**Background**

Small glazing, joinery and furniture workshops move large panes between rack, bench and frame with a one-tonne chain hoist. They buy equipment from a catalogue and maintain it themselves. They need a vacuum glass lifter that hangs on the hoist's hook, grips a pane on one face, and lets the crew tilt and turn it.

**Goals**

- Lift 600 kg of clean, dry glass: panes from 1 m by 1 m to 3 m by 4 m, up to 20 mm thick.
- Grip panes bowed by up to 5 mm, taken up to 50 mm off their middle.
- Tilt a pane from upright to flat and lock it at both ends. Turn it without end, and lock it at every quarter turn and halfway between.
- Two people handle the largest pane, neither pushing with more than 300 N at its edge.
- Work 8 hours and 60 lifts away from the mains.

**Constraints**

- EN 13155: at the alarm point the grip still holds twice the rated load, upright too. Release takes two deliberate actions. The alarm works when the main supply fails.
- With the pump dead, the rated pane stays held for 5 minutes.
- The hook needs an opening of at least 30 mm and takes plate up to 18 mm thick. Its block is 100 mm across and must hang beside a tall pane.
- The maker's extension bars must fit: 40 mm square, with a 10 mm cross pin and an M8 clamp screw.
- At most 1.0 m wide, 0.3 m deep and 1.25 m high, to pass workshop doors and low hoists. At most 75 kg.
- A hand on either lock keeps 25 mm of free space (ISO 13854).
- Dry, dusty indoor air, up to 500 m above sea level. Charging from 220 V.
- 200 a year. Catalogue price 3,000 euros, which leaves about 1,200 euros for parts and labour.

# The design

**What 600 kg does to the lifter**

The pane weighs 600 × 9.81 = 5.9 kN. With a 65 kg lifter the hook carries 6.5 kN. Upright, the pane tries to slide down the pads; flat, it hangs from them. Taken 50 mm off its middle, it turns the frame with 5.9 × 0.05 = 0.29 kN m. A stiff or bowed pane may hang on two diagonal pads, each 380 mm from the spindle. Off its middle, it loads one of them with 5.9 × 430 / 760 = 3.3 kN, so each pad's support is sized for that.

**Enough grip on an upright pane**

Sliding decides the pad area. The alarm is set at -74 kPa, and I assume a friction of 0.6 on dry glass. Twice the load then needs 2 × 5.9 / (0.6 × 74) = 0.265 m². Two pads would need a sealed diameter of 411 mm each, and the pane could rock about the line through them. Four need 290 mm. I choose four 310 mm pads, which seal at about 293 mm once the lip lies flat. They pull 20 kN and hold 12 kN upright.

Each pad is a 15 mm aluminium plate with a nitrile seal cured onto it. The same plate in steel would add 3.6 kg a pad and take the lifter to 79 kg. Ribs carry the glass, and the lip stands 7 mm beyond them. A folded steel fork hangs each plate on a 12 mm cross pin. Slots give 6 mm of float for bowed glass, and two springs 100 mm apart keep the pad nearly square.

**A frame that also stores the vacuum**

The centre is a square ring, 330 mm outside, of 47.6 × 3 mm box tube. Its 41.6 mm bore lets the same tube serve as arms that take the 40 mm extension bars. At an arm's root, 3.3 kN × 0.17 m = 0.56 kN m on 7.1 cm³ gives 79 MPa, against a yield of 355.

A separate tank and manifold would add parts and brackets, which the price discourages. The welded ring holds 1.95 litres, so it is the reserve. The 25.4 mm guard tube round the frame is the manifold. Both need a leak test, rust inhibitor and drains.

**Tilting without a motor**

The glass face lies 118 mm from the tilt pin. With half the thickness of the pane, the moment upright is 5.9 × 0.128 = 0.75 kN m. Flat, it is 5.9 × 0.044 = 0.26 kN m. A pin through the pane's own centre would balance it, but needs a yoke round a 4 m pane.

A motor at 10 degrees a second needs 131 W at the pin. Through a worm gear of 40% efficiency that is 330 W, or 27 A at 12 V. Battery and gear don't suit the price, so the crew tilts by hand. At an edge 1.5 m out the pane asks 500 N; the frame's own weight makes it about 520 N, or 260 N each.

An 18 mm sprung plunger, 58.5 mm from the pin, locks both ends. It takes 0.75 / 0.0585 = 12.8 kN, or 51 MPa in shear. The pin is 20 mm alloy steel between two cheeks. A stop screw in a groove ends the travel one degree past each lock hole.

**Turning on a short spindle**

A 40 mm alloy-steel spindle runs in two bronze bushes, 53.5 mm between centres. Upright, the overhanging pane loads the rear bush with about 20 kN, or 19 MPa. Friction takes about 0.10 kN m; with the off-centre pane that is 0.39 kN m, or 260 N at 1.5 m. A motor isn't needed here either.

A second plunger drops into one of eight holes in the index plate, 83 mm out, and takes 0.29 / 0.083 = 3.5 kN. When the pane is flat, the plate rests on the spindle's flange, and a cap with four M8 screws holds the spindle up.

**Hanging beside a tall pane**

The pane may rise far above the hook, so the glass-side eye stays 59 mm from its face. That leaves room for half the 100 mm block. A second eye lies straight over a flat pane's centre, and a third midway. The lift bar is 76.2 × 44.45 × 6.35 mm box tube. Its lever never exceeds 242 mm: 6.5 × 0.242 = 1.57 kN m on 16.5 cm³, or 95 MPa in bending. Its head clears the pads at every turn.

**Vacuum, alarm and supply**

A 12 V pump of 28 L/min draws through a filter and check valve. A pressure switch starts it at -77 kPa and stops it at -82 kPa. The hand slide valve moves only while its button is held in, and switching off never vents the pads. A relay holds the buzzer silent, so lost power sounds it; eight AAA cells supply it.

Even at a minute of pumping per lift, 60 lifts take 4 Ah and the instruments 1 Ah, out of 12 Ah. All four boxes turn with the frame, so no wire or hose crosses a main joint. Coiled hoses follow the floating pads.

**Processes for 200 a year**

Castings would need patterns for every change. Sawn tube, laser-cut plate and welding need only jigs. Seats are bored after welding where alignment matters. Pins, bushes and caps are turned, boxes folded from 1.5 mm sheet, and seals pressed in one mould that serves 800 pads. Pump, valves, switches, battery and charger are bought.

**Assembly and service**

The lift bar and hub are welded, bored, coated and pinned together. The frame is welded, leak-tested, coated and fitted with boxes and pads. Its spindle then slides into the hub, and the cap closes the joint. Wires and hoses inside the boxes go in before the covers; the rest follow. Each plunger comes out once its screwed cap and its key screw are out, and each pad hangs on one pin. The spindle is greased from its glass-side end.

**Check against the brief**

- Load: twice 600 kg at the alarm, missed in some positions. A plumb, centred pane has a factor of 2.04, one that hangs 5 degrees off plumb 1.94, and a flat one 3.4 if all four pads share it. About 31 degrees from upright, weight and friction together ask 1.94 times the pane's weight in suction, and the factor falls to 20 / (5.9 × 1.94) = 1.75. A flat, stiff pane that hangs on two pads has 5 / 3.3 = 1.5. The pads must grow to seal at 345 mm and move in to stay on a 1 m pane: one of two then has 6.9 / 3.4 = 2.0, and all four have 2.4 at 31 degrees. Their room and mass have to be worked out, and a pull test must show that they seal that wide, as the 2.0 has nothing to spare. At a friction of 0.5 the upright factor is 1.7, so the friction must be tested; wet glass is excluded.
- Panes: met; the pads span 880 × 813 mm, so on a 1 m pane 50 mm off its middle they reach 440 + 50 = 490 of 500 mm, and the float is 6 mm for a bow of 5 mm.
- Tilt, turn and locks: met at the joints, though the hanging pane stays some degrees off plumb or level. Play in the tilt lock's holes alone lets an edge 2 m out move about 21 mm.
- Push: met, about 260 N each.
- Shift: met by calculation, at 5 of 12 Ah; pumping time to be tested.
- Charging: met, as the built-in charger takes 220 V.
- Two-action release and backed-up alarm: met, by the valve's button and sleeve, and by 1 Ah of cells for the 65 mA that vacuum switch and buzzer draw.
- Five minutes without the pump: to be tested. From -77 kPa to -49 kPa, where a stiff pane on two pads would come off, the ring can absorb 0.5 litre of leaked air.
- Hook and block: met, with 36 mm openings, 15.9 mm plate and 59 mm to the glass.
- Extension bars: they fit; a rating with them is still to be set.
- Size and mass: met with the frame locked square, at 880 × 261 × 1,107 mm and 65 kg. Turned 45 degrees, it is 1,069 mm wide and must be turned back for a door.
- Hand space: missed at two places. With the frame turned 45 degrees, the tilt handle comes within about 13 mm of a box. The rotation handle's upper end clears the hub by only about 1 mm. Cables must work both locks from levers on the front of the lift bar, clear of all that turns and within the 39 mm of depth still free. A cord from each lever must reach the pane's edge, where both of the crew have to push before the tilt lock comes free.
- Dust: filter and pad screens fitted, but the greased bushes have no seals; to be tested.
- Altitude: not shown. Above about 700 m the pump no longer reaches its cut-out and runs on, which empties the battery within 12 / 4 = 3 hours. At 500 m it has only about 84 - 82 = 2 kPa to spare, which a day of low air pressure can take, so the cut-out must be set nearer to -77 kPa and tested.
- Price: not costed; parts and labour must be priced against the 1,200 euros before release. Hand motion, stock tube and the frame used as tank serve it.

Two weaknesses must go, and the others stay open. One vacuum circuit means that a torn hose vents all four pads. Each diagonal pair needs its own circuit, with reserve, valves and alarm; a larger pair still holds 13.8 / (5.9 × 1.94) = 1.2 times a centred pane. Off its middle, the pane leaves one pad only 6.9 / (3.4 × 1.94) = 1.05, on an assumed friction, so a trial with either circuit vented must show that the other holds. An upright pane hangs about 5 degrees off plumb, because an eye nearer the glass leaves no room for the block. Tilted flat on the same eye, it hangs about 8 degrees off level, and the crew guides it the rest of the way. Whether that suits the racks and benches is a question to the buyer. Nothing damps a pane that is let go, so it must never be. The tilt needs a hydraulic damper that works both ways, because a flat pane that is let go swings back with 0.26 kN m, or 5.9 × 0.094 = 0.55 kN m off its middle. It must keep the crew's push under 300 N each; lifting the pane back leaves them just 600 - 520 = 80 N to spare, so it has to resist that way more lightly, and a trial must show that it still slows the pane. The spindle turns without end, so it needs an adjustable friction brake: at 0.3 kN m it holds the largest pane even off its middle, and turning takes (0.39 + 0.3) / 1.5 = 0.46 kN, or 230 N each. The pad nuts take only 10 N m, a limit that the manual must give. The arm roots and guard posts rely on welds all round, which the proof-load test must inspect.

The model that follows doesn't have these changes yet:
- Its release waits for the larger pads, the split circuit, the damper, the brake and the lock levers, all costed and with the whole lifter still within 75 kg.
- It also waits for the pump's new cut-out setting, for the buyer's answer on the angles, and for the tests named above.

design.py (build123d, millimetres) builds the pieces and their assembly, and ends with product, the parts list, where each made piece names the folder of its shop programs. Its other words: bodies: what moves as one, the first standing still; joins: how the copies of a body hold; joints: a tree, each at 0 in the pose drawn; stops: copies that meet at the end of a range; springs: their two ends; cables: drawn only; order: each copy with the way it comes from, and how far; show: about six seconds of the product at work; stands: false if it is held, hung or bolted down; mounted: what a wall, door or bench holds; carries: the load of its use; yearly: how many are made in a year; spec: the ratings, loads, sizes and flows of such a product; drives: what moves each axis; tools: tool points with their payload. Part 1 of 3:

FILE: design.py
"""Battery vacuum glass lifter for 600 kg: four pads, tilted and turned by hand."""

import math
from typing import NamedTuple

from build123d import *

# Places are measured from the spindle's axis; y = 0 is the front of the centre ring, and the pane lies toward +y.

HUB_HEIGHT = 423.3  # puts the guard's ends at z = 0

# Centre ring (it is also the vacuum reserve), arms and index plate
TUBE, TUBE_WALL, TUBE_CORNER = 47.625, 3, 5
RING = 165  # half the ring's width
ARM_LENGTH, ARM_PAD = 292, 170  # from the root to the tip and to the pad pin
ARM_LOCK, ARM_LOCK_HOLE, ARM_SCREW = 242, 10, 249  # cross hole and clamp screw for an extension
WELD_NUT_HOLE, WELD_NUT_COLLAR = 10.5, 0.9  # takes the centring collar of a DIN 929 M8 weld nut
ARM_ROOT = RING - TUBE / math.sqrt(2)
PLATE, PLATE_Y, PLATE_SIDE = 9.53, 21, 2 * (RING - TUBE) - 0.4
INDEX_RADIUS, INDEX_COUNT, LOCK_HOLE = 83, 8, 18.5
TANK_PORT_X, TANK_PORT_Z = 139, 105
DRAIN_Z = 151  # the reserve drains low down in its rear face

# Guard (it is also the vacuum manifold)
GUARD_D, GUARD_WALL, GUARD_BEND, GUARD_Y = 25.4, 2.3, 75, -58
GUARD_SIDE, GUARD_TOP, GUARD_END = 391, 441, 174
GUARD_SLANT = 587  # x + z along the slanted runs
GUARD_PORT_Z, GUARD_FEED_X = 178, 271
POST_WIDTH, POST_DEPTH, POST_WALL, POST_CORNER, POST_HEIGHT = 44.45, 31.75, 2.3, 4, 54  # inch stock
POST_AT = (GUARD_SLANT - RING - ARM_ROOT) / math.sqrt(2)
PLUG_CAP, PLUG_SPIGOT = 3, 6
DRAIN_LENGTH = 8  # a screw plug lets water out of each end of the guard, and out of the ring
NIPPLE_D, NIPPLE_LENGTH, NIPPLE_BORE, NIPPLE_HOLE = 15.875, 30, 6, 16
NIPPLE_IN_GUARD, NIPPLE_IN_RING = 6.5, 4  # inner end: from the guard's centre line, under the ring's face
G18, G18_PITCH, G18_LENGTH, G18_DRILL = 9.728, 0.907, 7, 8.8  # ISO 228 G1/8
G14, G14_PITCH = 13.157, 1.337  # ISO 228 G1/4

# Hub, spindle and their bushes
HUB_WIDTH, HUB_DEPTH, HUB_CORNER = 69.85, 82.55, 6.35  # inch stock
HUB_FRONT, HUB_TOP, HUB_BOTTOM = -68, 96, -33
HUB_REAR = HUB_FRONT + HUB_DEPTH
SPOT_FACE, SPOT_ROOM = 1, 1  # the bushes' flanges seat on cut faces, so that the rolled bar's size doesn't set the end play
SPOT_FRONT, SPOT_REAR, SPOT_SIDE = HUB_FRONT + SPOT_FACE, HUB_REAR - SPOT_FACE, HUB_WIDTH / 2 - SPOT_FACE
APRON_WALL, APRON_SLANT, APRON_LENGTH = 6.35, 40, 39  # length along its middle
JOURNAL, JOURNAL_SEAT, JOURNAL_BUSH, JOURNAL_FLANGE, JOURNAL_FLANGE_D = 40, 45, 27, 3, 49
RUNNING_PLAY, PRESS, END_PLAY, LEAD_IN = 0.15, 0.06, 0.25, 0.5  # pressing a bush in takes 0.05 of its play
PILOT, FLANGE_D, FLANGE, FLANGE_CIRCLE, FLANGE_SCREWS = 50, 88, 11, 35, 6
SPINDLE_SHOULDER = PLATE_Y + PLATE - SPOT_REAR - JOURNAL_FLANGE - END_PLAY
SPINDLE_LENGTH = PLATE_Y + PLATE - SPOT_FRONT + JOURNAL_FLANGE + END_PLAY
CAP_D, CAP, CAP_SCREW_PITCH, CAP_PILOT, CAP_THREAD = 50, 6, 17, 10, 17
HUB_MIDDLE = (HUB_FRONT + HUB_REAR) / 2
GREASE_THREAD, GREASE_DEPTH, GREASE_CROSS = 8, 62, 48  # the way from the nipple to the room between the bushes

# Tilt joint; places are (y, z). It has no balancer: the crew takes the pane by its edge, which unloads the lock, and walks it round.
# The rated pane asks 750 N m upright (500 N at an edge 1.5 m out, a job for two) and 260 N m flat.
PIVOT, TILT_RANGE = (-5, 44), 90  # as near to the index plate and the spindle as its bushes allow
TILT_LOCK = (-54, 76)  # a finger's 25 mm stay free between its handle and the ring at every tilt (ISO 13854)
TILT_OVERRUN = 1  # degrees past each lock hole, so that a stop never keeps the lock from dropping in
STOP_HOLE, STOP_PIN, STOP_GROOVE, STOP_DEPTH = 18, 17.9, 19.2, 9  # in the left cheek, a screw's plain tip runs in a groove of the hub
STOP_RADIUS, STOP_ANGLE = 46, 130  # from the pivot, and from +y toward +z
STOP_THREAD, STOP_PITCH, STOP_NUT, STOP_RELIEF, STOP_HEX, STOP_HEAD, STOP_LENGTH = 20, 1.5, 18, 3, 23.812, 8, 39
STOP_AT = (PIVOT[0] + STOP_RADIUS * math.cos(math.radians(STOP_ANGLE)), PIVOT[1] + STOP_RADIUS * math.sin(math.radians(STOP_ANGLE)))
STOP_END = TILT_OVERRUN - math.degrees((STOP_GROOVE - STOP_PIN) / 2 / STOP_RADIUS)
TILT_PIN, TILT_THREAD, TILT_HEAD_D, TILT_HEAD, TILT_FLATS = 20, 16, 30, 8, 24  # shank and thread as on an ISO 7379 shoulder screw
TILT_PITCH, TILT_HOLE = 2, 16.27  # the left cheek carries the pin's plain neck in a 41/64 inch hole
TILT_SEAT, TILT_BUSH, TILT_FLANGE, TILT_FLANGE_D = 25, 21, 3.7, 34
LOCK_DEPTH = 10

# Lift bar; a finger's 25 mm stay free between it and the guard
BAR_WIDTH, BAR_DEPTH, BAR_WALL, BAR_CORNER = 76.2, 44.45, 6.35, 8  # inch stock
BAR_FRONT, BAR_TOP = -141, 612
BAR_BOTTOM = 150  # with the pane flat, a hand fits between this end and the rotation lock's handle
BAR_LENGTH = BAR_TOP - BAR_DEPTH / 2 - BAR_BOTTOM
HEAD_LENGTH = 209  # it ends 23 mm short of the glass
EYE, EYE_HOLE, EYE_RIM, EYE_COUNT = 15.88, 36, 36, 3  # for a one-tonne hook
EYE_UPRIGHT, EYE_FLAT = 54, PIVOT[0] - PIVOT[1]  # y of the eye for an upright pane, and of that over a flat pane's centre
CHEEK_RIM, CHEEK_NOSE, CHEEK_BOTTOM, CHEEK_KNEE, CHEEK_TOP = 22, 40, 32, 78, 215
CHEEK_SAG = -70  # y from which the lower edge falls to the rim round the pivot
TILT_SHANK = BAR_WIDTH + PLATE + 1  # its shoulder bears on the left cheek, and its head stands clear of the right one
TILT_LENGTH = TILT_SHANK + 36

# Lock plungers, alike on both axes; z = 0 is the barrel's inner end
BARREL_D, BARREL_LENGTH, BARREL_SPIGOT, BARREL_SEAT = 32, 44, 11.4, 25
LOCK_BORE, LOCK_PLAY, LOCK_TRAVEL, LOCK_NOSE, LOCK_GUIDE, LOCK_STEM = 18, 0.12, 11, 10.5, 24, 10
LOCK_CAP, LOCK_CAP_THREAD, LOCK_CAP_PITCH, LOCK_CAP_POCKET, LOCK_CAP_HOLES, LOCK_CAP_RUNOUT = 3, 20, 1.5, 15, 25, 2.5
LOCK_CAP_LENGTH = BARREL_LENGTH - LOCK_GUIDE - LOCK_TRAVEL  # its tip ends the pull
LOCK_LENGTH = BARREL_LENGTH + LOCK_CAP
KEY_AT, KEY_THREAD, KEY_LENGTH, KEY_DOG, KEY_DOG_LENGTH = 21, 5, 8, 3.5, 2.5  # a dog-point screw keeps pin and handle from twirling
KEYWAY, KEYWAY_FLOOR, KEYWAY_CORNER, KEYWAY_END = KEY_DOG + 0.2, 6.6, 0.762, KEY_AT - LOCK_TRAVEL - 0.5
LOCK_THREAD, COLLAR_HEX, COLLAR, COLLAR_GAP = 16, 12.7, 10.5, 0.5  # the collar is a jam nut, which locks the handle as it is set
LOCK_SPRING = dict(wire=1.1, outer=14.2, active_coils=4, free_length=27, fitted_length=BARREL_LENGTH - LOCK_GUIDE)
TILT_HANDLE, INDEX_HANDLE, HANDLE_HEIGHT = (55, 20), (78, 22), 28  # length and width of each bar

# Pads; z = 0 is the back of the plate, +z is toward the glass
PAD_Y, PAD_D, PAD_HEIGHT, PAD_FLOAT = 88, 310, 32, 6
PAD_PLATE_D, PAD_PLATE, PAD_BOSS_D, PAD_BOSS, PAD_PORT = 250, 15, 194, 2, 72
SEAL_BAND = (115, 139)  # inner and outer radius of the band on the plate's back
SEAL_SKIN, SEAL_RIB, SEAL_RIB_WIDTH, SEAL_RIB_RADII = 4, 6, 10, (25, 50, 95)
SEAL_PARTING = PAD_HEIGHT - 2
SEAL_WAY, SEAL_PORT = 6, 14
GLASS_Y = PAD_Y + PAD_PLATE + SEAL_SKIN + SEAL_RIB  # where the pane lies under vacuum
FORK, FORK_BEND, FORK_GAP, FORK_LENGTH, FORK_EAR, FORK_CROWN = 7.94, 9.6, 49.2, 80, 14, 22
PIN_OFFSET = 11  # the pad pin, from the arm's middle toward the glass, so that the fork clears the brake's punch
FORK_PIN = PAD_Y - TUBE / 2 - PIN_OFFSET
FORK_SCREW_PITCH, FORK_THREAD = (35, 19), 10.5
PAD_PIN, PAD_PIN_HEX, PAD_PIN_HEAD, PAD_PIN_THREAD, PAD_SLOT = 12, 19.05, 7.5, 17, 12.6
PAD_PIN_SHANK = round(FORK_GAP + 2 * FORK + 3.5, 1)  # over the fork, a washer and its play
PEG_AT, PEG_FLANGE, PEG_TIP, PEG_SPIGOT, PEG_PRESS = 50, 2, 10, 6, 0.03  # wide apart, so that the springs level the pad
FORK_TONGUE = 24  # width of the web where it runs on under the springs
PAD_GAP = PAD_Y - FORK - TUBE
PEG_HEIGHT = round((PAD_GAP - PAD_FLOAT) / 2, 1)  # facing pegs end the float
PAD_SPRING = dict(wire=2, outer=18, active_coils=4.5, free_length=35, fitted_length=PAD_GAP - 2 * PEG_FLANGE)  # 116 N a pad, 222 N seated
PAD_ROCK = 6.3  # degrees until two pegs meet

# Boxes. In a box X runs along the ring, Y away from it and Z from the back to the front.
SHEET, SHEET_GAP, LIP, LIP_SCREW = 1.52, 0.4, 18, 10.5
BEND = 2 * SHEET  # outside radius
CLINCH_HOLE, SCREW_HOLE, GLAND_HOLE = 5.4, 4.5, 16.3  # for M4 clinch nuts, M4 screws and M16 glands
FOOT_WIDTH, FOOT_LENGTH, STUD_INSET, STUD_HOLE = 40, 21, 12, 8.5  # each end wall's foot, which a weld stud holds on the ring
CLAMP_WIDTH, CLAMP = 17, 4.76
TAB_Y, TAB_WIDTH = 83, 30  # the tabs that take a side cover's screws


class Case(NamedTuple):
    turn: float  # about the spindle, from straight up
    width: float
    height: float
    front: float
    back: float
    rise: float = 0  # height of the slanted strip along the outer front edge
    slant: float = 0

    @property
    def depth(self):
        return self.back - self.front

    @property
    def ring(self):
        return self.back - TUBE / 2

    @property
    def drop(self):
        return self.rise * math.tan(math.radians(self.slant))


BATTERY_BOX = Case(-90, 190, 115, -32, 80)
CHARGER_BOX = BATTERY_BOX._replace(turn=90)
PUMP_BOX = Case(0, 234, 157, -30, 62, 19, 45)
CONTROL_BOX = Case(180, 234, 139, -10, 80, 34, 30)
CASES = (BATTERY_BOX, CHARGER_BOX, PUMP_BOX, CONTROL_BOX)

BATTERY, BATTERY_Y, TERMINALS = (151, 98, 95), 56.5, (62, 28)
TOP_FOAM, TOP_GAP, SIDE_FOAM, SIDE_GAP = 6, 4, 3, 2  # squeezed by a third
STRAP_WIDTH, STRAP_FOOT, STRAP_SCREW = 30, 14.3, 86.4
STRAP_INSIDE = BATTERY[0] + 2 * SIDE_GAP
FUSE_HOLDER, FUSE_HOLDER_AT = (28, 24, 13), (91, 66)
CHARGER, CHARGER_EAR, EAR = (110, 70, 45), 62, 3
PUMP_Y, PUMP_Z, PUMP_FEET, MOUNT_HEIGHT = 88, 44, [(x, y) for x in (-85, 44) for y in (-33, 33)], 10
FILTER_Y, FILTER_Z, FILTER_LENGTH = 131, 58, 34
STRIP_AT, STRIP_PITCH, STRIP_EAR = (0, 30), 11, 30
BOARD, BOARD_AT, BOARD_HOLES, STANDOFF = (110, 56, 1.6), (17, 101), (102, 48), 8
PLUGS_AT = {  # pin 1
    "battery": (44, 8), "switch": (36, 20), "pump": (-16, 21), "reserve": (-50, 12), "load": (-50, -3),
    "backup": (-50, -13), "vacuum": (-42, -23), "buzzer": (-28, -23), "meter": (10, -22),
}
PLUG_WAYS = {  # plugs with unlike pins differ in ways or series; a pair of wires takes the outer ways
    "battery": 2, "switch": 3, "pump": 2, "reserve": 5, "load": 6, "backup": 2, "vacuum": 3, "buzzer": 2, "meter": 4,
}
SWITCH_PLUG_TURN = -90  # leaves a driver room at the board's corner screw
FUSES_AT, FUSE_PITCH = {"pump": (6, 20), "instruments": (6, 8)}, 22.5
BACKUP, BACKUP_AT, BACKUP_EAR = (96, 52, 14), (42, 45), 54
LOAD_SWITCH, LOAD_SWITCH_AT, LOAD_SWITCH_EAR, LOAD_SWITCH_AXIS = (16, 30, 22), (-98, 88), 24, 11.5
UNION_LENGTH, UNION_PORT, UNION_BOSS, RESERVE_SWITCH = 38, 19, 13, 30
POWER_PITCH, SIGNAL_PITCH, BACKUP_PITCH = 3.96, 2.5, 2  # JST VH, XH and PH
BACKUP_WIRE = 1.3  # the cell holder's leads, 26 AWG
METER, METER_CUTOUT, METER_AT = (96, 54), (92, 45), (34.5, 44.5)  # the cut-out is that of IEC 61554, 96 x 48
SENSOR, SENSOR_CUTOUT, SENSOR_AT = (34.5, 34.5), (31, 31), (-65.5, 41.5)
INLET, INLET_CUTOUT = (30, 50), (27.5, 47)  # IEC 60320 C14 with a fuse drawer
INLET_AT = (40, 92)  # near the front, so that a straight C13 plug and its cord pass before the arm
PANEL_HOLE = 22.3  # IEC 60947-5-1, 22 mm
VALVE_Y, VALVE_Z, VALVE_LENGTH, VALVE_SPOOL, VALVE_SLEEVE, VALVE_TRAVEL = 121, 48, 44, 16, 28, 8
LATCH, LATCH_AT, LATCH_WIDTH, LATCH_TRAVEL = 1.4, 1, 20, 1.6  # the lock button on the side of the sleeve that faces the glass
HOSE, SENSE_HOSE, CORD, WIRE = 8, 4, 7, 1.8
ELBOW_RISE, ELBOW_REACH, CONNECTOR_LENGTH, SOCKET_DEPTH = 12, 20, 20, 12
RISER_BEND, RISER_ANGLE = 60, 18
COIL_FROM, COIL_TO, COIL_RADIUS, COIL_QUARTERS = (335, 51, 178), (392, 42, 194), 24, 17

X, Y, Z = Vector(1, 0, 0), Vector(0, 1, 0), Vector(0, 0, 1)
UP = (Align.CENTER, Align.CENTER, Align.MIN)
CUT = Mode.SUBTRACT


# ---------------------------------------------------------------- features


def on(origin, z_dir, x_dir=None):
    return Location(Plane(origin=origin, x_dir=x_dir, z_dir=z_dir))


def rod(d, z0, z1, mode=Mode.ADD):
    with Locations((0, 0, z0)):
        Cylinder(d / 2, z1 - z0, align=UP, mode=mode)


def block(length, width, z0, z1, corner=0, mode=Mode.ADD):
    with BuildSketch(Plane.XY.offset(z0)) as outline:
        RectangleRounded(length, width, corner) if corner else Rectangle(length, width)
    extrude(outline.sketch, z1 - z0, mode=mode)


def hexagon(flats, z0, z1, mode=Mode.ADD):
    with BuildSketch(Plane.XY.offset(z0)) as outline:
        RegularPolygon(flats / 2, 6, major_radius=False)
    extrude(outline.sketch, z1 - z0, mode=mode)


def rims(builder, *places):
    """The round edges about Z at each (diameter, z)."""
    circles = builder.edges().filter_by(GeomType.CIRCLE)
    return [e for e in circles for d, z in places if abs(e.radius - d / 2) < 1e-3 and (e.arc_center - Z * z).length < 1e-3]


def tapped(d, pitch, depth, drilled):
    """A blind thread that runs down from z = 0, with the tap drill's 140 degree point under it."""
    core = (d - pitch) / 2
    point = core * math.tan(math.radians(20))
    rod(d, -depth, 0, CUT)
    rod(2 * core, -drilled, -depth, CUT)
    with Locations((0, 0, -drilled - point)):
        Cone(0, core, point, align=UP, mode=CUT)


def box_tube(width, height, wall, corner, length, start=0, end=0):
    """Box tube along X from 0 to length, its ends mitred across Y."""
    with BuildSketch(Plane.YZ.offset(-width)) as section:
        RectangleRounded(width, height, corner)
        if corner > wall:
            RectangleRounded(width - 2 * wall, height - 2 * wall, corner - wall, mode=CUT)
        else:
            Rectangle(width - 2 * wall, height - 2 * wall, mode=CUT)
    extrude(section.sketch, length + 2 * width)
    split(bisect_by=Plane((0, 0, 0), z_dir=X.rotate(Axis.Z, -start)), keep=Keep.TOP)
    split(bisect_by=Plane((length, 0, 0), z_dir=X.rotate(Axis.Z, -end)), keep=Keep.BOTTOM)


def fold(sheet, start, end, angle=90, t=SHEET, r=SHEET):
    """Bends the edge start..end of a sheet that lies to its left. Gives the plane of the next wall, whose y runs away from the bend."""
    a, b, n = sheet.from_local_coords(start), sheet.from_local_coords(end), sheet.z_dir
    along = (b - a).normalized()
    axis = Axis(a + n * (t + r), -along) if angle > 0 else Axis(a - n * r, along)
    revolve(Face(Wire.make_polygon([a, b, b + n * t, a + n * t])), axis, abs(angle))
    middle, x_dir, z_dir = (Vector(v).rotate(Axis((0, 0, 0), axis.direction), abs(angle)) for v in ((a + b) / 2 - axis.position, -along, n))
    return Plane(axis.position + middle, x_dir, z_dir)


def wall(plane, width, length, corner=0, t=SHEET):
    with BuildSketch(plane) as outline:
        Rectangle(width, length, align=(Align.CENTER, Align.MIN))
        if corner:
            fillet(outline.vertices().group_by(Axis.Y)[-1], corner)
    extrude(outline.sketch, t, dir=plane.z_dir)


def pierce(places, d):
    """Round holes through the walls that lie just under these places."""
    with Locations(*places):
        rod(d, -2 * SHEET - SHEET_GAP - 0.1, SHEET + 0.1, CUT)


def window(place, size):
    with Locations(place):
        Box(*size, 3 * SHEET, mode=CUT)


def swung(point, angle):
    """Where a (y, z) point of the hub lies once the hub is tilted."""
    y, z, _ = (Vector(point) - Vector(PIVOT)).rotate(Axis.Z, -angle) + Vector(PIVOT)
    return y, z


# ---------------------------------------------------------------- frame


def make_ring_tube():
    with BuildPart() as tube:
        box_tube(TUBE, TUBE, TUBE_WALL, TUBE_CORNER, 2 * RING - TUBE, -45, 45)
    return tube.part


TANK_PORTS = [(RING - TUBE / 2 + z, TANK_PORT_X - RING + TUBE / 2, -TUBE / 2) for z in (-TANK_PORT_Z, TANK_PORT_Z)]


def make_port_tube():
    with BuildPart() as tube:
        add(make_ring_tube())
        with Locations(*TANK_PORTS):
            rod(NIPPLE_HOLE, -1, TUBE_WALL + 1, CUT)
    return tube.part


DRAIN_PORT = (RING - TUBE / 2, DRAIN_Z - RING + TUBE / 2, -TUBE / 2)


def make_drain_tube():
    with BuildPart() as tube:
        add(make_ring_tube())
        with Locations(DRAIN_PORT):
            rod(NIPPLE_HOLE, -1, TUBE_WALL + 1, CUT)
    return tube.part


def make_arm_a():
    with BuildPart() as arm:
        box_tube(TUBE, TUBE, TUBE_WALL, TUBE_CORNER, ARM_LENGTH, -45)
        with Locations(on((ARM_PAD, 0, PIN_OFFSET), Y)):
            rod(PAD_PIN + 0.1, -TUBE, TUBE, CUT)
        with Locations(on((ARM_LOCK, 0, 0), Y)):
            rod(ARM_LOCK_HOLE, -TUBE, TUBE, CUT)
        with Locations((ARM_SCREW, 0, 0)):
            rod(WELD_NUT_HOLE, -TUBE, 0, CUT)
        with Locations((ARM_PAD - PEG_AT, 0, 0), (ARM_PAD + PEG_AT, 0, 0)):
            rod(PEG_SPIGOT, 0, TUBE, CUT)
    return arm.part


def make_arm_b():
    with BuildPart() as arm:
        add(mirror(make_arm_a(), Plane.XZ, mode=Mode.PRIVATE))
    return arm.part


def make_index_plate():
    with BuildPart() as plate:
        block(PLATE_SIDE, PLATE_SIDE, 0, PLATE, 3)
        rod(PILOT, 0, PLATE, CUT)
        with Locations((0, 0, PLATE)), PolarLocations(INDEX_RADIUS, INDEX_COUNT):
            CounterSinkHole(LOCK_HOLE / 2, LOCK_HOLE / 2 + LEAD_IN, PLATE, 90)
        with PolarLocations(FLANGE_CIRCLE, FLANGE_SCREWS, 30):
            rod(8, 0, PLATE, CUT)  # M8
    return plate.part


def make_guard_post():
    with BuildPart() as post:
        box_tube(POST_DEPTH, POST_WIDTH, POST_WALL, POST_CORNER, POST_HEIGHT)
        with Locations((-GUARD_Y, 0, 0)):
            rod(GUARD_D + 0.2, -POST_WIDTH, POST_WIDTH, CUT)
    return post.part


GUARD_HALF = [
    (GUARD_END, GUARD_END - GUARD_SLANT),
    (GUARD_SIDE, GUARD_SIDE - GUARD_SLANT),
    (GUARD_SIDE, GUARD_SLANT - GUARD_SIDE),
    (GUARD_SLANT - GUARD_TOP, GUARD_TOP),
]
GUARD_CORNERS = GUARD_HALF + [(-x, z) for x, z in reversed(GUARD_HALF)]
GUARD_SETBACK = GUARD_BEND * math.tan(math.radians(22.5))
GUARD_PORT_X = GUARD_SIDE - GUARD_BEND + math.sqrt(GUARD_BEND**2 - (GUARD_PORT_Z - GUARD_HALF[2][1] + GUARD_SETBACK) ** 2)
QUARTERS = [(1, 1), (1, -1), (-1, -1), (-1, 1)]
GUARD_PORTS = [(sx * GUARD_PORT_X, sz * GUARD_PORT_Z) for sx, sz in QUARTERS] + [(GUARD_FEED_X, GUARD_SLANT - GUARD_FEED_X)]


def make_guard():
    with BuildPart() as guard:
        with BuildLine() as path:
            FilletPolyline(*GUARD_CORNERS, radius=GUARD_BEND)
        with BuildSketch(Plane(GUARD_CORNERS[0], z_dir=(1, 1, 0))):
            Circle(GUARD_D / 2)
            Circle(GUARD_D / 2 - GUARD_WALL, mode=CUT)
        sweep(path=path.wire())
        with Locations(*GUARD_PORTS):
            rod(NIPPLE_HOLE, -GUARD_D, 0, CUT)
    return guard.part


def make_guard_plug():
    spigot = GUARD_D - 2 * GUARD_WALL - 0.4
    with BuildPart() as plug:
        rod(GUARD_D - 0.4, 0, PLUG_CAP)
        rod(spigot, -PLUG_SPIGOT, 0)
        chamfer(rims(plug, (GUARD_D - 0.4, PLUG_CAP), (spigot, -PLUG_SPIGOT)), 1)
        rod(G18, -PLUG_SPIGOT, PLUG_CAP, CUT)
    return plug.part


def make_hose_nipple():
    with BuildPart() as nipple:
        rod(NIPPLE_D, -NIPPLE_LENGTH, 0)
        rod(NIPPLE_BORE, -NIPPLE_LENGTH, 0, CUT)
        tapped(G18, G18_PITCH, G18_LENGTH + 2, G18_LENGTH + 5)
    return nipple.part


# ---------------------------------------------------------------- hub and rotation joint


def make_spindle():
    with BuildPart() as spindle:
        rod(FLANGE_D, -FLANGE, 0)
        rod(PILOT - 0.05, 0, SPINDLE_SHOULDER)
        rod(JOURNAL - RUNNING_PLAY, 0, SPINDLE_LENGTH)
        fillet(rims(spindle, (JOURNAL - RUNNING_PLAY, SPINDLE_SHOULDER)), 1)
        chamfer(rims(spindle, (FLANGE_D, -FLANGE), (FLANGE_D, 0), (PILOT - 0.05, SPINDLE_SHOULDER), (JOURNAL - RUNNING_PLAY, SPINDLE_LENGTH)), 0.6)
        with PolarLocations(FLANGE_CIRCLE, FLANGE_SCREWS, 30):
            rod(9, -FLANGE, 0, CUT)
        rod(CAP_PILOT, SPINDLE_LENGTH - 4, SPINDLE_LENGTH, CUT)
        with Locations((0, 0, SPINDLE_LENGTH)), GridLocations(CAP_SCREW_PITCH, CAP_SCREW_PITCH, 2, 2):
            tapped(8, 1.25, CAP_THREAD, CAP_THREAD + 4)
        with Locations(on((0, 0, -FLANGE), -Z)):
            tapped(10, 1, GREASE_THREAD, GREASE_DEPTH)
        with Locations(on((0, 0, GREASE_CROSS), X)):
            rod(4, 0, JOURNAL, CUT)
    return spindle.part


def make_hub_cap():
    with BuildPart() as cap:
        rod(CAP_D, 0, CAP)
        rod(CAP_PILOT - 0.1, -3, 0)
        chamfer(rims(cap, (CAP_D, CAP)), 1)
        chamfer(rims(cap, (CAP_D, 0), (CAP_PILOT - 0.1, -3)), 0.5)
        with GridLocations(CAP_SCREW_PITCH, CAP_SCREW_PITCH, 2, 2):
            rod(9, 0, CAP, CUT)
    return cap.part


def flanged_bush(bore, seat, length, flange_d, flange):
    with BuildPart() as bush:
        rod(flange_d, 0, flange)
        rod(seat + PRESS, -length, 0)
        rod(bore, -length, flange, CUT)
        chamfer(rims(bush, (seat + PRESS, -length), (bore, -length)), 0.5)
        chamfer(rims(bush, (bore, flange)), 1)
    return bush.part


def make_spindle_bush():
    return flanged_bush(JOURNAL, JOURNAL_SEAT, JOURNAL_BUSH, JOURNAL_FLANGE_D, JOURNAL_FLANGE)


def make_tilt_bush():
    return flanged_bush(TILT_PIN, TILT_SEAT, TILT_BUSH, TILT_FLANGE_D, TILT_FLANGE)


LOCK_HOLES = [TILT_LOCK, swung(TILT_LOCK, -TILT_RANGE)]


def make_hub_block():
    side = HUB_WIDTH / 2
    with BuildPart() as hub:
        with BuildSketch(Plane.XY.offset(HUB_BOTTOM)), Locations((0, HUB_MIDDLE)):
            RectangleRounded(HUB_WIDTH, HUB_DEPTH, HUB_CORNER)
        extrude(amount=HUB_TOP - HUB_BOTTOM)
        with Locations(on((0, SPOT_FRONT, 0), -Y), on((0, SPOT_REAR, 0), Y)):
            rod(JOURNAL_FLANGE_D + SPOT_ROOM, 0, SPOT_FACE, CUT)
            CounterSinkHole(JOURNAL_SEAT / 2, JOURNAL_SEAT / 2 + LEAD_IN, HUB_DEPTH / 2, 90)
        with Locations(on((SPOT_SIDE, *PIVOT), X), on((-SPOT_SIDE, *PIVOT), -X)):
            rod(TILT_FLANGE_D + SPOT_ROOM, 0, SPOT_FACE, CUT)
            CounterSinkHole(TILT_SEAT / 2, TILT_SEAT / 2 + LEAD_IN, side, 90)
        with Locations(*[on((side, *hole), X) for hole in LOCK_HOLES]):
            CounterSinkHole(LOCK_HOLE / 2, LOCK_HOLE / 2 + LEAD_IN, LOCK_DEPTH, 90)
        with BuildSketch(Plane.YZ.offset(-side)):
            SlotArc(Edge.make_three_point_arc(*[swung(STOP_AT, -a) for a in (-STOP_END, TILT_RANGE / 2, TILT_RANGE + STOP_END)]), STOP_GROOVE)
        extrude(amount=STOP_DEPTH, dir=X, mode=CUT)
    return hub.part


APRON_HOLE = (INDEX_RADIUS + HUB_BOTTOM, HUB_DEPTH / 2, 0)


def make_hub_apron():
    with BuildPart() as apron:
        box_tube(HUB_DEPTH, HUB_WIDTH, APRON_WALL, HUB_CORNER, APRON_LENGTH, 0, APRON_SLANT)
        with Locations(on(APRON_HOLE, Y)):
            rod(BARREL_SEAT, -APRON_WALL, 0, CUT)
    return apron.part


# ---------------------------------------------------------------- lift bar and tilt joint


def make_lift_bar():
    with BuildPart() as bar:
        box_tube(BAR_DEPTH, BAR_WIDTH, BAR_WALL, BAR_CORNER, BAR_LENGTH, 0, -45)
    return bar.part


def make_lift_head():
    with BuildPart() as head:
        box_tube(BAR_DEPTH, BAR_WIDTH, BAR_WALL, BAR_CORNER, HEAD_LENGTH, -45)
    return head.part


def make_eye_plate():
    with BuildPart() as plate:
        with BuildSketch() as outline:
            with Locations((EYE_FLAT - EYE_RIM, 0)):
                Rectangle(EYE_UPRIGHT - EYE_FLAT + 2 * EYE_RIM, 2 * EYE_RIM, align=Align.MIN)
            fillet(outline.vertices().group_by(Axis.Y)[-1], EYE_RIM)
            with Locations(((EYE_UPRIGHT + EYE_FLAT) / 2, EYE_RIM)), GridLocations((EYE_UPRIGHT - EYE_FLAT) / (EYE_COUNT - 1), 1, EYE_COUNT, 1):
                Circle(EYE_HOLE / 2, mode=CUT)
        extrude(amount=EYE)
    return plate.part


def cheek_outline():
    rear, sag = PIVOT[0] + CHEEK_RIM, Vector(CHEEK_SAG, CHEEK_BOTTOM)
    with BuildSketch() as outline:
        with BuildLine():
            reach = Vector(PIVOT) - sag
            fall = math.degrees(math.asin(CHEEK_RIM / reach.length) - math.atan2(reach.Y, reach.X))
            rim = CenterArc(PIVOT, CHEEK_RIM, -90 - fall, 90 + fall)
            Polyline(rim @ 1, (rear, CHEEK_KNEE), (BAR_FRONT + BAR_DEPTH, CHEEK_TOP), (BAR_FRONT, CHEEK_TOP), (BAR_FRONT, CHEEK_BOTTOM), sag, rim @ 0)
        make_face()
        for corner, radius in (((BAR_FRONT, CHEEK_BOTTOM), CHEEK_NOSE), ((rear, CHEEK_KNEE), 20)):
            fillet(outline.vertices().sort_by_distance((*corner, 0))[0], radius)
    return outline.sketch


def make_right_cheek():
    with BuildPart() as cheek:
        extrude(cheek_outline(), PLATE)
        with Locations(PIVOT):
            rod(TILT_PIN, 0, PLATE, CUT)
        with Locations(TILT_LOCK):
            rod(BARREL_SEAT, 0, PLATE, CUT)
    return cheek.part


def make_left_cheek():
    with BuildPart() as cheek:
        extrude(cheek_outline(), PLATE)
        with Locations(PIVOT):
            rod(TILT_HOLE, 0, PLATE, CUT)
        with Locations(STOP_AT):
            rod(STOP_HOLE, 0, PLATE, CUT)
    return cheek.part


def make_stop_screw():
    with BuildPart() as screw:
        hexagon(STOP_HEX, 0, STOP_HEAD)
        rod(STOP_PIN, -STOP_LENGTH, 0)
        rod(STOP_THREAD, 2 - STOP_NUT, -STOP_RELIEF)
        with Locations((0, 0, 1 - STOP_NUT)):
            Cone(STOP_PIN / 2, STOP_THREAD / 2, 1, align=UP)
        chamfer(rims(screw, (STOP_PIN, -STOP_LENGTH)), 0.8)
    return screw.part


def make_tilt_pin():
    with BuildPart() as pin:
        rod(TILT_HEAD_D, 0, TILT_HEAD)
        rod(TILT_PIN - RUNNING_PLAY, -TILT_SHANK, 0)
        rod(TILT_THREAD, -TILT_LENGTH, 0)
        chamfer(rims(pin, (TILT_HEAD_D, TILT_HEAD), (TILT_PIN - RUNNING_PLAY, -TILT_SHANK)), 0.5)
        chamfer(rims(pin, (TILT_THREAD, -TILT_LENGTH)), 1.5)
        with GridLocations(1, TILT_FLATS + 10, 1, 2):
            Box(TILT_HEAD_D, 10, TILT_HEAD, align=UP, mode=CUT)
    return pin.part


# ---------------------------------------------------------------- lock plungers


def make_lock_barrel():
    with BuildPart() as barrel:
        rod(BARREL_SEAT - 0.1, 0, BARREL_SPIGOT)
        rod(BARREL_D, BARREL_SPIGOT, BARREL_LENGTH)
        rod(LOCK_BORE, 0, BARREL_LENGTH, CUT)
        with Locations((0, 0, BARREL_LENGTH)):
            rod(LOCK_CAP_THREAD + 0.2, -LOCK_CAP_RUNOUT, 0, CUT)
            rod(LOCK_CAP_THREAD, -LOCK_CAP_LENGTH - 2.5, 0, CUT)
            rod(LOCK_CAP_THREAD - LOCK_CAP_PITCH, -LOCK_CAP_LENGTH - 5, 0, CUT)
        chamfer(rims(barrel, (BARREL_SEAT - 0.1, 0)), LEAD_IN)
        with Locations(on((0, 0, KEY_AT), X)):
            rod(KEY_THREAD, 0, BARREL_D, CUT)
    return barrel.part


def make_lock_cap():
    with BuildPart() as cap:
        rod(BARREL_D, 0, LOCK_CAP)
        rod(LOCK_CAP_THREAD, -LOCK_CAP_LENGTH, 0)
        rod(LOCK_CAP_POCKET, -LOCK_CAP_LENGTH, 0, CUT)
        rod(LOCK_STEM + 0.3, 0, LOCK_CAP, CUT)
        chamfer(rims(cap, (BARREL_D, LOCK_CAP)), 0.5)
        chamfer(rims(cap, (LOCK_CAP_THREAD, -LOCK_CAP_LENGTH)), 1)
        with GridLocations(LOCK_CAP_HOLES, 1, 2, 1):  # for a face spanner
            rod(3, 0, LOCK_CAP, CUT)
    return cap.part


def make_lock_pin():
    nose = LOCK_BORE - LOCK_PLAY
    with BuildPart() as pin:
        rod(nose, -LOCK_NOSE, LOCK_GUIDE)
        rod(LOCK_STEM, 0, LOCK_LENGTH)
        fillet(rims(pin, (LOCK_STEM, LOCK_GUIDE)), 0.5)
        chamfer(rims(pin, (nose, -LOCK_NOSE)), 1)
        chamfer(rims(pin, (LOCK_STEM, LOCK_LENGTH)), 0.3)
        with Locations((0, 0, LOCK_LENGTH)):
            tapped(6, 1, LOCK_THREAD - 1, LOCK_THREAD + 2)
        with BuildSketch(Plane.YZ.offset(KEYWAY_FLOOR)):
            SlotCenterPoint((0, LOCK_GUIDE), (0, KEYWAY_END), KEYWAY)
        cutter = extrude(amount=LOCK_BORE / 2, mode=Mode.PRIVATE)
        add(cutter.solid().fillet(KEYWAY_CORNER, cutter.edges().group_by(Axis.X)[0]), mode=CUT)
    return pin.part


def make_lock_collar():
    with BuildPart() as collar:
        hexagon(COLLAR_HEX, 0, COLLAR)
        rod(6, 0, COLLAR, CUT)
    return collar.part


def coil_spring(wire, outer, fitted_length, **_):
    with BuildPart() as spring:
        rod(outer, 0, fitted_length)
        rod(outer - 2 * wire, 0, fitted_length, CUT)
    return spring.part


def make_lock_spring():
    return coil_spring(**LOCK_SPRING)


def make_t_handle(length, width):
    with BuildPart() as handle:
        with BuildSketch(Plane.XY.offset(HANDLE_HEIGHT / 2)):
            with BuildLine():
                for side in (1, -1):
                    ThreePointArc((-length / 2, side * 4), (0, side * width / 2), (length / 2, side * 4))
                    Line((side * length / 2, -4), (side * length / 2, 4))
            make_face()
        extrude(amount=HANDLE_HEIGHT / 2)
        fillet(handle.edges().filter_by(Axis.Z), 3.6)
        fillet([e for e in handle.edges() if e.bounding_box().size.Z < 1e-3], 3)
        Cone(width / 2 - 2, width / 2 - 1, HANDLE_HEIGHT - 6, align=UP)
        rod(6, -25, 0)
    return handle.part


# ---------------------------------------------------------------- pads


def make_pad_plate():
    with BuildPart() as plate:
        rod(PAD_BOSS_D, 0, PAD_PLATE)
        rod(PAD_PLATE_D, PAD_BOSS, PAD_PLATE)
        with Locations(on((0, 0, 0), -Z)), GridLocations(*FORK_SCREW_PITCH, 2, 2):
            tapped(6, 1, FORK_THREAD, FORK_THREAD + 1.7)
        with Locations((0, PAD_PORT)):
            rod(G18, 0, PAD_PLATE, CUT)
    return plate.part


def seal_outside():
    """The seal's outer profile, from the plate's back to the lip."""
    inner, outer = SEAL_BAND
    band = [(inner, PAD_BOSS), (inner + 1, -2), (outer - 4, -2), (outer - 1, -0.5), (outer, 3)]
    return [*band, (outer + 1, PAD_PLATE + 2), (PAD_D / 2 - 1, SEAL_PARTING - 2), (PAD_D / 2, SEAL_PARTING)]


def make_pad_seal():
    face, rim = PAD_PLATE + SEAL_SKIN, PAD_PLATE_D / 2
    with BuildPart() as seal:
        with BuildSketch(Plane.XZ):
            lip = [(PAD_D / 2 - 2, PAD_HEIGHT), (rim + 10, face + 3), (rim + 6, face + 3)]
            bead = [(rim + 5, face + SEAL_RIB), (rim - 6, face + SEAL_RIB), (rim - 8, face)]
            Polygon(*seal_outside(), *lip, *bead, (0, face), (0, PAD_PLATE), (rim, PAD_PLATE), (rim, PAD_BOSS), align=None)
        revolve(axis=Axis.Z)
        with BuildSketch(Plane.XY.offset(face)):  # ribs that carry the glass, with air ways between them
            for radius in reversed(SEAL_RIB_RADII):
                Circle(radius + SEAL_RIB_WIDTH / 2)
                Circle(radius - SEAL_RIB_WIDTH / 2, mode=CUT)
            for angle in (0, 60, 120):
                Rectangle(PAD_D, SEAL_WAY, rotation=angle, mode=CUT)
        extrude(amount=SEAL_RIB)
        with BuildSketch(Plane.XY.offset(face + 3)):  # the ways go on through the bead, so that the vacuum reaches the lip
            for angle in (0, 60, 120):
                Rectangle(2 * (rim + 8), SEAL_WAY, rotation=angle)
        extrude(amount=SEAL_RIB, mode=CUT)
        with Locations((0, PAD_PORT)):
            rod(SEAL_PORT, PAD_PLATE, face, CUT)
    return seal.part


FORK_SCREWS = [(sx * FORK_SCREW_PITCH[0] / 2, sy * FORK_SCREW_PITCH[1] / 2) for sx, sy in QUARTERS]


def make_pad_fork():
    half, web, eye = FORK_LENGTH / 2, FORK_GAP / 2 - FORK_BEND, FORK_PIN - FORK - FORK_BEND
    with BuildPart() as fork:
        with BuildSketch():
            Rectangle(FORK_LENGTH, 2 * web)
            SlotCenterToCenter(2 * PEG_AT, FORK_TONGUE)
        extrude(amount=FORK)
        for side in (1, -1):
            ear = fold(Plane.XY, (side * half, side * web), (-side * half, side * web), t=FORK, r=FORK_BEND)
            with BuildSketch(ear) as outline:
                with BuildLine():
                    crown = CenterArc((0, eye + FORK_EAR - FORK_CROWN), FORK_CROWN, 37, 106)
                    Polyline(crown @ 1, (-half, FORK_EAR), (-half, 0), (half, 0), (half, FORK_EAR), crown @ 0)
                make_face()
                SlotCenterPoint((0, eye - PAD_FLOAT / 2), (0, eye - (PAD_SLOT - PAD_PIN) / 2 + 0.05), PAD_SLOT, mode=CUT)
            extrude(amount=FORK, dir=ear.z_dir)
        with Locations(*FORK_SCREWS):
            rod(6.6, 0, FORK, CUT)
        with GridLocations(2 * PEG_AT, 1, 2, 1):
            rod(PEG_SPIGOT, 0, FORK, CUT)
    return fork.part


def make_pad_pin():
    with BuildPart() as pin:
        hexagon(PAD_PIN_HEX, 0, PAD_PIN_HEAD)
        rod(PAD_PIN - 0.05, -PAD_PIN_SHANK, 0)
        rod(10, -PAD_PIN_SHANK - PAD_PIN_THREAD, 0)
        chamfer(rims(pin, (10, -PAD_PIN_SHANK - PAD_PIN_THREAD)), 1)
        chamfer(rims(pin, (PAD_PIN - 0.05, -PAD_PIN_SHANK)), 0.3)
    return pin.part


def make_spring_peg():
    seat = PAD_SPRING["outer"] - 2 * PAD_SPRING["wire"] - 0.6
    with BuildPart() as peg:
        rod(PEG_SPIGOT + PEG_PRESS, -3.5, 0)
        rod(PAD_SPRING["outer"], 0, PEG_FLANGE)
        rod(seat, 0, PEG_FLANGE + 3)
        with Locations((0, 0, PEG_FLANGE + 3)):
            Cone(seat / 2, PEG_TIP / 2, PEG_HEIGHT - PEG_FLANGE - 3, align=UP)
        chamfer(rims(peg, (PEG_SPIGOT + PEG_PRESS, -3.5)), 0.3)
    return peg.part


def make_pad_spring():
    return coil_spring(**PAD_SPRING)


# ---------------------------------------------------------------- boxes


def at_end(case, side, y, z):
    return on((side * case.width / 2, y, z), side * X, Z)


def at_back(x, y):
    return Pos(x, y, SHEET)


def at_front(case, x, y):
    return Pos(x, y, case.depth)


def stud_places(case):
    return [on((side * (case.width / 2 - STUD_INSET), 0, case.ring), Y, X) for side in (-1, 1)]


def cover_screws(case):
    """Where each screw's head bears, and the depth under it at which its clinch nut sits."""
    rear = [on((x, case.height, LIP_SCREW), Y, X) for x in (-case.width / 4, case.width / 4)]
    front = [at_front(case, x, LIP_SCREW) for x in {PUMP_BOX: [0], CONTROL_BOX: [-89, 89]}.get(case, [])]
    ends = [at_end(case, side, TAB_Y, case.depth - LIP_SCREW) for side in (1, -1) if not front]
    return [(place, 2 * SHEET) for place in rear + front] + [(place, 2 * SHEET + SHEET_GAP) for place in ends]


GLANDS = {
    BATTERY_BOX: [at_end(BATTERY_BOX, side, 19, 92) for side in (1, -1)],
    CHARGER_BOX: [at_end(CHARGER_BOX, -1, 19, 92)],
    PUMP_BOX: [at_end(PUMP_BOX, side, 35, 70) for side in (1, -1)],
    CONTROL_BOX: [at_end(CONTROL_BOX, 1, 23, 74)],
}
STRAP_SCREWS = [at_back(x, BATTERY_Y) for x in (-STRAP_SCREW, STRAP_SCREW)]
FUSE_PLACE = at_end(BATTERY_BOX, 1, *FUSE_HOLDER_AT)
CHARGER_PLACE = at_back(0, CHARGER_BOX.height / 2)
CHARGER_SCREWS = [CHARGER_PLACE * Pos(x, 0) for x in (-CHARGER_EAR, CHARGER_EAR)]
INLET_PLACE = at_end(CHARGER_BOX, 1, *INLET_AT)
EARTH_PLACE, EARTH_WASHER = Pos(76, 92, 0), 0.6
PUMP_MOUNTS = [at_back(x, PUMP_Y + y) for x, y in PUMP_FEET]
STRIP_PLACE = at_back(*STRIP_AT)
STRIP_SCREWS = [STRIP_PLACE * Pos(x, 0) for x in (-STRIP_EAR, STRIP_EAR)]
FILTER_PLACE = at_end(PUMP_BOX, 1, FILTER_Y, FILTER_Z)
STANDOFFS = [Pos(BOARD_AT) * place for place in GridLocations(*BOARD_HOLES, 2, 2).local_locations]
BACKUP_PLACE, LOAD_SWITCH_PLACE = at_back(*BACKUP_AT), at_back(*LOAD_SWITCH_AT)
CONTROL_SCREWS = [BACKUP_PLACE * Pos(side * BACKUP_EAR, 0) for side in (-1, 1)] + [LOAD_SWITCH_PLACE * Pos(0, side * LOAD_SWITCH_EAR) for side in (-1, 1)]
SWITCH_PLACE = at_end(CONTROL_BOX, 1, 77, 62)
BUZZER_PLACE = at_end(CONTROL_BOX, 1, 112, 26)
VALVE_PLACE = at_end(CONTROL_BOX, -1, VALVE_Y, VALVE_Z)
TANK_GROMMET, SENSE_GROMMET = at_end(CONTROL_BOX, -1, 29, 20), at_end(CONTROL_BOX, -1, 61, 48)


def tray(case):
    """Back, two end walls with their feet, the wall that lies on the ring, and the lips that take the cover's screws."""
    half, inside = case.width / 2 - BEND, case.width - 2 * (SHEET + SHEET_GAP)
    near, far = BEND, case.height - SHEET - BEND
    with BuildPart() as box:
        with Locations((0, near)):
            Box(2 * half, far - near, SHEET, align=(Align.CENTER, Align.MIN, Align.MIN))
        end_wall = fold(Plane.XY, (half, near), (half, far))
        with BuildSketch(Plane.YZ.offset(case.width / 2 - SHEET)) as end:
            corner = [(case.height, case.depth - case.drop), (case.height - case.rise, case.depth)][: 1 + bool(case.rise)]
            Polygon((0, BEND), (case.height, BEND), *corner, (0, case.depth), align=None)
            fillet([end.vertices().sort_by_distance((*point, 0))[0] for point in corner], BEND)
            with Locations((0, case.ring)):  # room for the foot's bend, with a relief at each side
                Rectangle(2 * BEND, FOOT_WIDTH, mode=CUT)
                with GridLocations(1, FOOT_WIDTH + SHEET, 1, 2):
                    SlotOverall(2 * (BEND + SHEET), SHEET, mode=CUT)
        extrude(amount=SHEET)
        foot_edge = [((far - near) / 2, case.ring - BEND + side * FOOT_WIDTH / 2) for side in (-1, 1)]
        wall(fold(end_wall, *foot_edge), FOOT_WIDTH, FOOT_LENGTH - BEND, 2)
        mirror(about=Plane.YZ)
        wall(fold(Plane.XY, (half, far), (-half, far)), 2 * half, LIP - BEND, 2)
        ring_wall = fold(Plane.XY, (-half, near), (half, near))
        length = case.depth - SHEET - BEND - BEND * bool(case.rise)
        with BuildSketch(ring_wall):
            Rectangle(inside, length, align=(Align.CENTER, Align.MIN))
            with Locations((0, case.ring - BEND)), GridLocations(case.width, 1, 2, 1):
                RectangleRounded(2 * (FOOT_LENGTH + 0.5), FOOT_WIDTH + 1, 1, mode=CUT)
        extrude(amount=SHEET, dir=ring_wall.z_dir)
        if case.rise:
            wall(fold(ring_wall, (inside / 2, length), (-inside / 2, length)), inside, LIP - BEND, 2)
        pierce(stud_places(case), STUD_HOLE)
        pierce(GLANDS[case], GLAND_HOLE)
        for place, depth in cover_screws(case):
            pierce([place], SCREW_HOLE if depth > 2 * SHEET else CLINCH_HOLE)
    return box.part


def make_battery_box():
    with BuildPart() as box:
        add(tray(BATTERY_BOX))
        pierce([*STRAP_SCREWS, FUSE_PLACE], SCREW_HOLE)
    return box.part


def make_charger_box():
    with BuildPart() as box:
        add(tray(CHARGER_BOX))
        pierce(CHARGER_SCREWS, CLINCH_HOLE)
        pierce([EARTH_PLACE], 4)
        window(INLET_PLACE, INLET_CUTOUT)
    return box.part


def make_pump_box():
    with BuildPart() as box:
        add(tray(PUMP_BOX))
        pierce(PUMP_MOUNTS + STRIP_SCREWS, CLINCH_HOLE)
        pierce([FILTER_PLACE], G14 + 0.3)
        with BuildSketch(), Locations((82, 85)), GridLocations(9, 1, 5, 1):  # the pump breathes out here
            SlotOverall(50, 4, rotation=90)
        extrude(amount=SHEET, mode=CUT)
    return box.part

def make_control_box():
    with BuildPart() as box:
        add(tray(CONTROL_BOX))
        pierce(STANDOFFS, 4.2)
        pierce(CONTROL_SCREWS, CLINCH_HOLE)
        pierce([SWITCH_PLACE, BUZZER_PLACE], PANEL_HOLE)
        pierce([VALVE_PLACE], G14 + 0.3)
        pierce([TANK_GROMMET], HOSE + 4)
        pierce([SENSE_GROMMET], SENSE_HOSE + 4)
    return box.part


def cover(case):
    """The front and the outer wall, between the end walls of the tray."""
    width = case.width - 2 * (SHEET + SHEET_GAP)
    angles = [case.slant, 90 - case.slant] if case.rise else [90]
    lengths = [case.height - case.rise, *[math.hypot(case.rise, case.drop)] * bool(case.rise), case.depth - case.drop]
    setbacks = [0, *(BEND * math.tan(math.radians(a / 2)) for a in angles), 0]
    with BuildPart() as lid:
        plane = Plane((0, 0, case.depth), -X, -Z)
        for k, length in enumerate(lengths):
            flat = length - setbacks[k] - setbacks[k + 1]
            wall(plane, width, flat)
            if k < len(angles):
                plane = fold(plane, (width / 2, flat), (-width / 2, flat), angles[k])
        pierce([place for place, depth in cover_screws(case) if depth == 2 * SHEET], SCREW_HOLE)
    return lid.part


def make_side_cover():
    case, tab = BATTERY_BOX, TAB_WIDTH
    edge = case.width / 2 - SHEET - SHEET_GAP
    with BuildPart() as lid:
        add(cover(case))
        front = Plane((0, TAB_Y, case.depth), -X, -Z)
        with BuildSketch(front):  # room for the tabs' bends, with a relief at each side
            with GridLocations(2 * edge, 1, 2, 1):
                Rectangle(2 * BEND, tab)
            with GridLocations(2 * edge, tab + SHEET, 2, 2):
                SlotOverall(2 * (BEND + SHEET), SHEET)
        extrude(amount=SHEET, mode=CUT)
        for side in (1, -1):
            wall(fold(front, (side * (edge - BEND), -side * tab / 2), (side * (edge - BEND), side * tab / 2)), tab, LIP - BEND, 3)
        pierce([place for place, depth in cover_screws(case) if depth > 2 * SHEET], CLINCH_HOLE)
    return lid.part


def make_pump_cover():
    return cover(PUMP_BOX)


def make_control_cover():
    with BuildPart() as lid:
        add(cover(CONTROL_BOX))
        window(at_front(CONTROL_BOX, *METER_AT), METER_CUTOUT)
        window(at_front(CONTROL_BOX, *SENSOR_AT), SENSOR_CUTOUT)
    return lid.part


def make_box_clamp():
    with BuildPart() as clamp:
        block(CLAMP_WIDTH, FOOT_WIDTH, 0, CLAMP, 2)
        rod(6.6, 0, CLAMP, CUT)
    return clamp.part


STRAP_TOP = BATTERY[2] + TOP_GAP + SHEET


def make_battery_strap():
    half, edge, leg = STRAP_INSIDE / 2 - SHEET, STRAP_WIDTH / 2, STRAP_TOP - 2 * BEND
    top, wing = Plane((0, 0, STRAP_TOP), X, -Z), BATTERY[1] / 2 + SIDE_GAP - SHEET
    with BuildPart() as strap:
        block(2 * half, STRAP_WIDTH, STRAP_TOP - SHEET, STRAP_TOP)
        block(STRAP_WIDTH, 2 * wing, STRAP_TOP - SHEET, STRAP_TOP)
        for side in (1, -1):
            down = fold(top, (side * half, -side * edge), (side * half, side * edge))
            wall(down, STRAP_WIDTH, leg)
            wall(fold(down, (edge, leg), (-edge, leg), -90), STRAP_WIDTH, STRAP_FOOT - BEND, 3)
            wall(fold(top, (side * edge, side * wing), (-side * edge, side * wing)), STRAP_WIDTH, LIP - BEND, 3)
        pierce([Pos(x, 0, SHEET) for x in (-STRAP_SCREW, STRAP_SCREW)], CLINCH_HOLE)
    return strap.part


def make_relay_board():
    with BuildPart() as board:
        block(*BOARD[:2], 0, BOARD[2], 2)
        with GridLocations(*BOARD_HOLES, 2, 2):
            rod(3.2, 0, BOARD[2], CUT)
        with Locations(*[(x + FUSE_PITCH / 2, y) for x, y in FUSES_AT.values()]):
            rod(2.7, 0, BOARD[2], CUT)
    return board.part


# ---------------------------------------------------------------- bought units


def make_battery():
    with BuildPart() as battery:
        block(*BATTERY[:2], 0, BATTERY[2], 3)
        with Locations((TERMINALS[0], 0, BATTERY[2])), GridLocations(1, 2 * TERMINALS[1], 1, 2):
            Box(8, 6.35, 6, align=UP)
    return battery.part


def make_foam_pad(length, width, thickness):
    with BuildPart() as pad:
        block(length, width, 0, thickness)
    return pad.part


def make_fuse_holder():
    with BuildPart() as holder:
        block(*FUSE_HOLDER[:2], 0, FUSE_HOLDER[2], 2)
        with Locations((FUSE_HOLDER[0] / 2, 0, FUSE_HOLDER[2] / 2)):
            Box(10, 11, 4)  # the fuse's grip
        rod(4, 0, 8, CUT)
    return holder.part


def make_charger():
    with BuildPart() as charger:
        block(2 * CHARGER_EAR + 14, 30, 0, EAR, 4)
        block(*CHARGER[:2], 0, CHARGER[2], 5)
        with GridLocations(2 * CHARGER_EAR, 1, 2, 1):
            rod(SCREW_HOLE, 0, EAR, CUT)
        with Locations((0, 0, CHARGER[2])), GridLocations(1, 9, 1, 6):
            Box(80, 3, 4, mode=CUT)
    return charger.part


def snap_in_case(bezel, cutout, thickness, depth):
    """A panel unit: bezel on z = 0, body behind it, and a barb on two sides that catches behind the sheet."""
    block(*bezel, 0, thickness, 1.5)
    block(cutout[0] - 0.4, cutout[1] - 0.4, -depth, 0)
    edge = cutout[0] / 2
    with BuildSketch(Plane.XZ) as barbs:
        Polygon((edge - 0.2, -SHEET - 6), (edge + 0.5, -SHEET - 0.05), (edge - 0.2, -SHEET - 0.05), align=None)
        mirror(about=Plane.YZ)
    extrude(barbs.sketch, 5, both=True)


def make_mains_inlet():
    with BuildPart() as inlet:
        snap_in_case(INLET, INLET_CUTOUT, 2.5, 20)
        with Locations((0, -8, -14)):
            Box(17, 24.5, 17, align=UP, mode=CUT)
        with Locations((0, 15, 1.5)):
            Box(20, 10, 1, align=UP, mode=CUT)
        with Locations((2, -15), (-2, -8), (2, -1)):
            with Locations((0, 0, -26)):
                Box(4, 2, 24, align=UP)
    return inlet.part


def make_panel_meter():
    with BuildPart() as meter:
        snap_in_case(METER, METER_CUTOUT, 4, 55)
        with Locations((0, -15, 4), (0, 3, 4)):
            Box(86, 16, 1.6, mode=CUT)
        with Locations(*[(x, 19, 4) for x in (37, 8, -7, -22, -37)]):
            rod(6, 0, 0.8)
    return meter.part


def make_vacuum_switch():
    with BuildPart() as switch:
        snap_in_case(SENSOR, SENSOR_CUTOUT, 4, 32)
        with Locations((0, -4, 4)):
            Box(27, 19, 1.6, mode=CUT)
        with Locations((0, 11, 4)), GridLocations(9, 1, 3, 1):
            rod(5, 0, 0.8)
        with Locations((0, 8, 0)):
            rod(10, -47, -32)
    return switch.part


def make_reserve_switch():
    with BuildPart() as switch:
        rod(G18, -G18_LENGTH, 0)
        hexagon(19, 0, 8)
        rod(21, 8, RESERVE_SWITCH - 6)
        rod(3, -G18_LENGTH, 4, CUT)
        with Locations((0, 0, RESERVE_SWITCH - 6)), GridLocations(8, 1, 2, 1):
            Box(2, 6.35, 6, align=UP)
    return switch.part


def make_load_switch():
    width, length, height = LOAD_SWITCH
    with BuildPart() as switch:
        block(width, 2 * LOAD_SWITCH_EAR + 10, 0, EAR, 3)
        block(width, length, 0, height, 2)
        with Locations(on((0, 0, LOAD_SWITCH_AXIS), Y)):
            rod(10, -length / 2 - 3, length / 2 + 3)
            rod(SENSE_HOSE, -length, length, CUT)
        with Locations((width / 2, 0, height - 4)), GridLocations(1, 8, 1, 2):
            Box(10, 4.8, 2)
        with GridLocations(1, 2 * LOAD_SWITCH_EAR, 1, 2):
            rod(SCREW_HOLE, 0, EAR, CUT)
    return switch.part


def make_backup_battery():
    length, width, height = BACKUP
    with BuildPart() as pack:
        block(2 * BACKUP_EAR + 10, 14, 0, EAR, 3)
        block(length, width, 0, height, 2)
        block(length - 4, width - 4, height / 2, height, mode=CUT)
        with Locations((0, 0, height / 2)), GridLocations(length / 2 - 2, (width - 4) / 4, 2, 4):
            Cylinder(5.25, 44.5, rotation=(0, 90, 0))  # IEC LR03
        with GridLocations(2 * BACKUP_EAR, 1, 2, 1):
            rod(SCREW_HOLE, 0, EAR, CUT)
    return pack.part


def make_main_switch():
    with BuildPart() as switch:
        rod(29, 0, 8)
        rod(22, -30, 0)
        rod(12, 0, 8, CUT)
    return switch.part


def make_switch_knob():
    with BuildPart() as knob:
        rod(11.9, 0.1, 8.1)
        rod(26, 8.1, 13)
        with BuildSketch(Plane.YZ):
            Polygon((-13, 12), (13, 12), (13, 28), (8, 28), (-13, 16), align=None)
        extrude(amount=4.5, both=True)
    return knob.part


def make_buzzer():
    with BuildPart() as buzzer:
        rod(29, 0, 11)
        fillet(rims(buzzer, (29, 11)), 3)
        rod(22, -34, 0)
        with PolarLocations(6, 6):
            rod(2.5, 8, 11, CUT)
    return buzzer.part


def make_panel_nut():
    with BuildPart() as nut:
        rod(29, 0, 6)
        rod(22, 0, 6, CUT)
    return nut.part


def make_terminal_strip():
    with BuildPart() as strip:
        block(2 * STRIP_EAR + 10, 14, 0, EAR, 2)
        block(4 * STRIP_PITCH + 2, 20, 0, 14)
        with Locations((0, 0, 10)), GridLocations(STRIP_PITCH, 1, 4, 1):
            Box(STRIP_PITCH - 2, 20, 4, align=UP, mode=CUT)
        with GridLocations(2 * STRIP_EAR, 1, 2, 1):
            rod(SCREW_HOLE, 0, EAR, CUT)
    return strip.part


PUMP_AXIS = PUMP_Z - SHEET - MOUNT_HEIGHT
PUMP_INLET = (47, FILTER_Y - PUMP_Y, FILTER_Z - SHEET - MOUNT_HEIGHT)
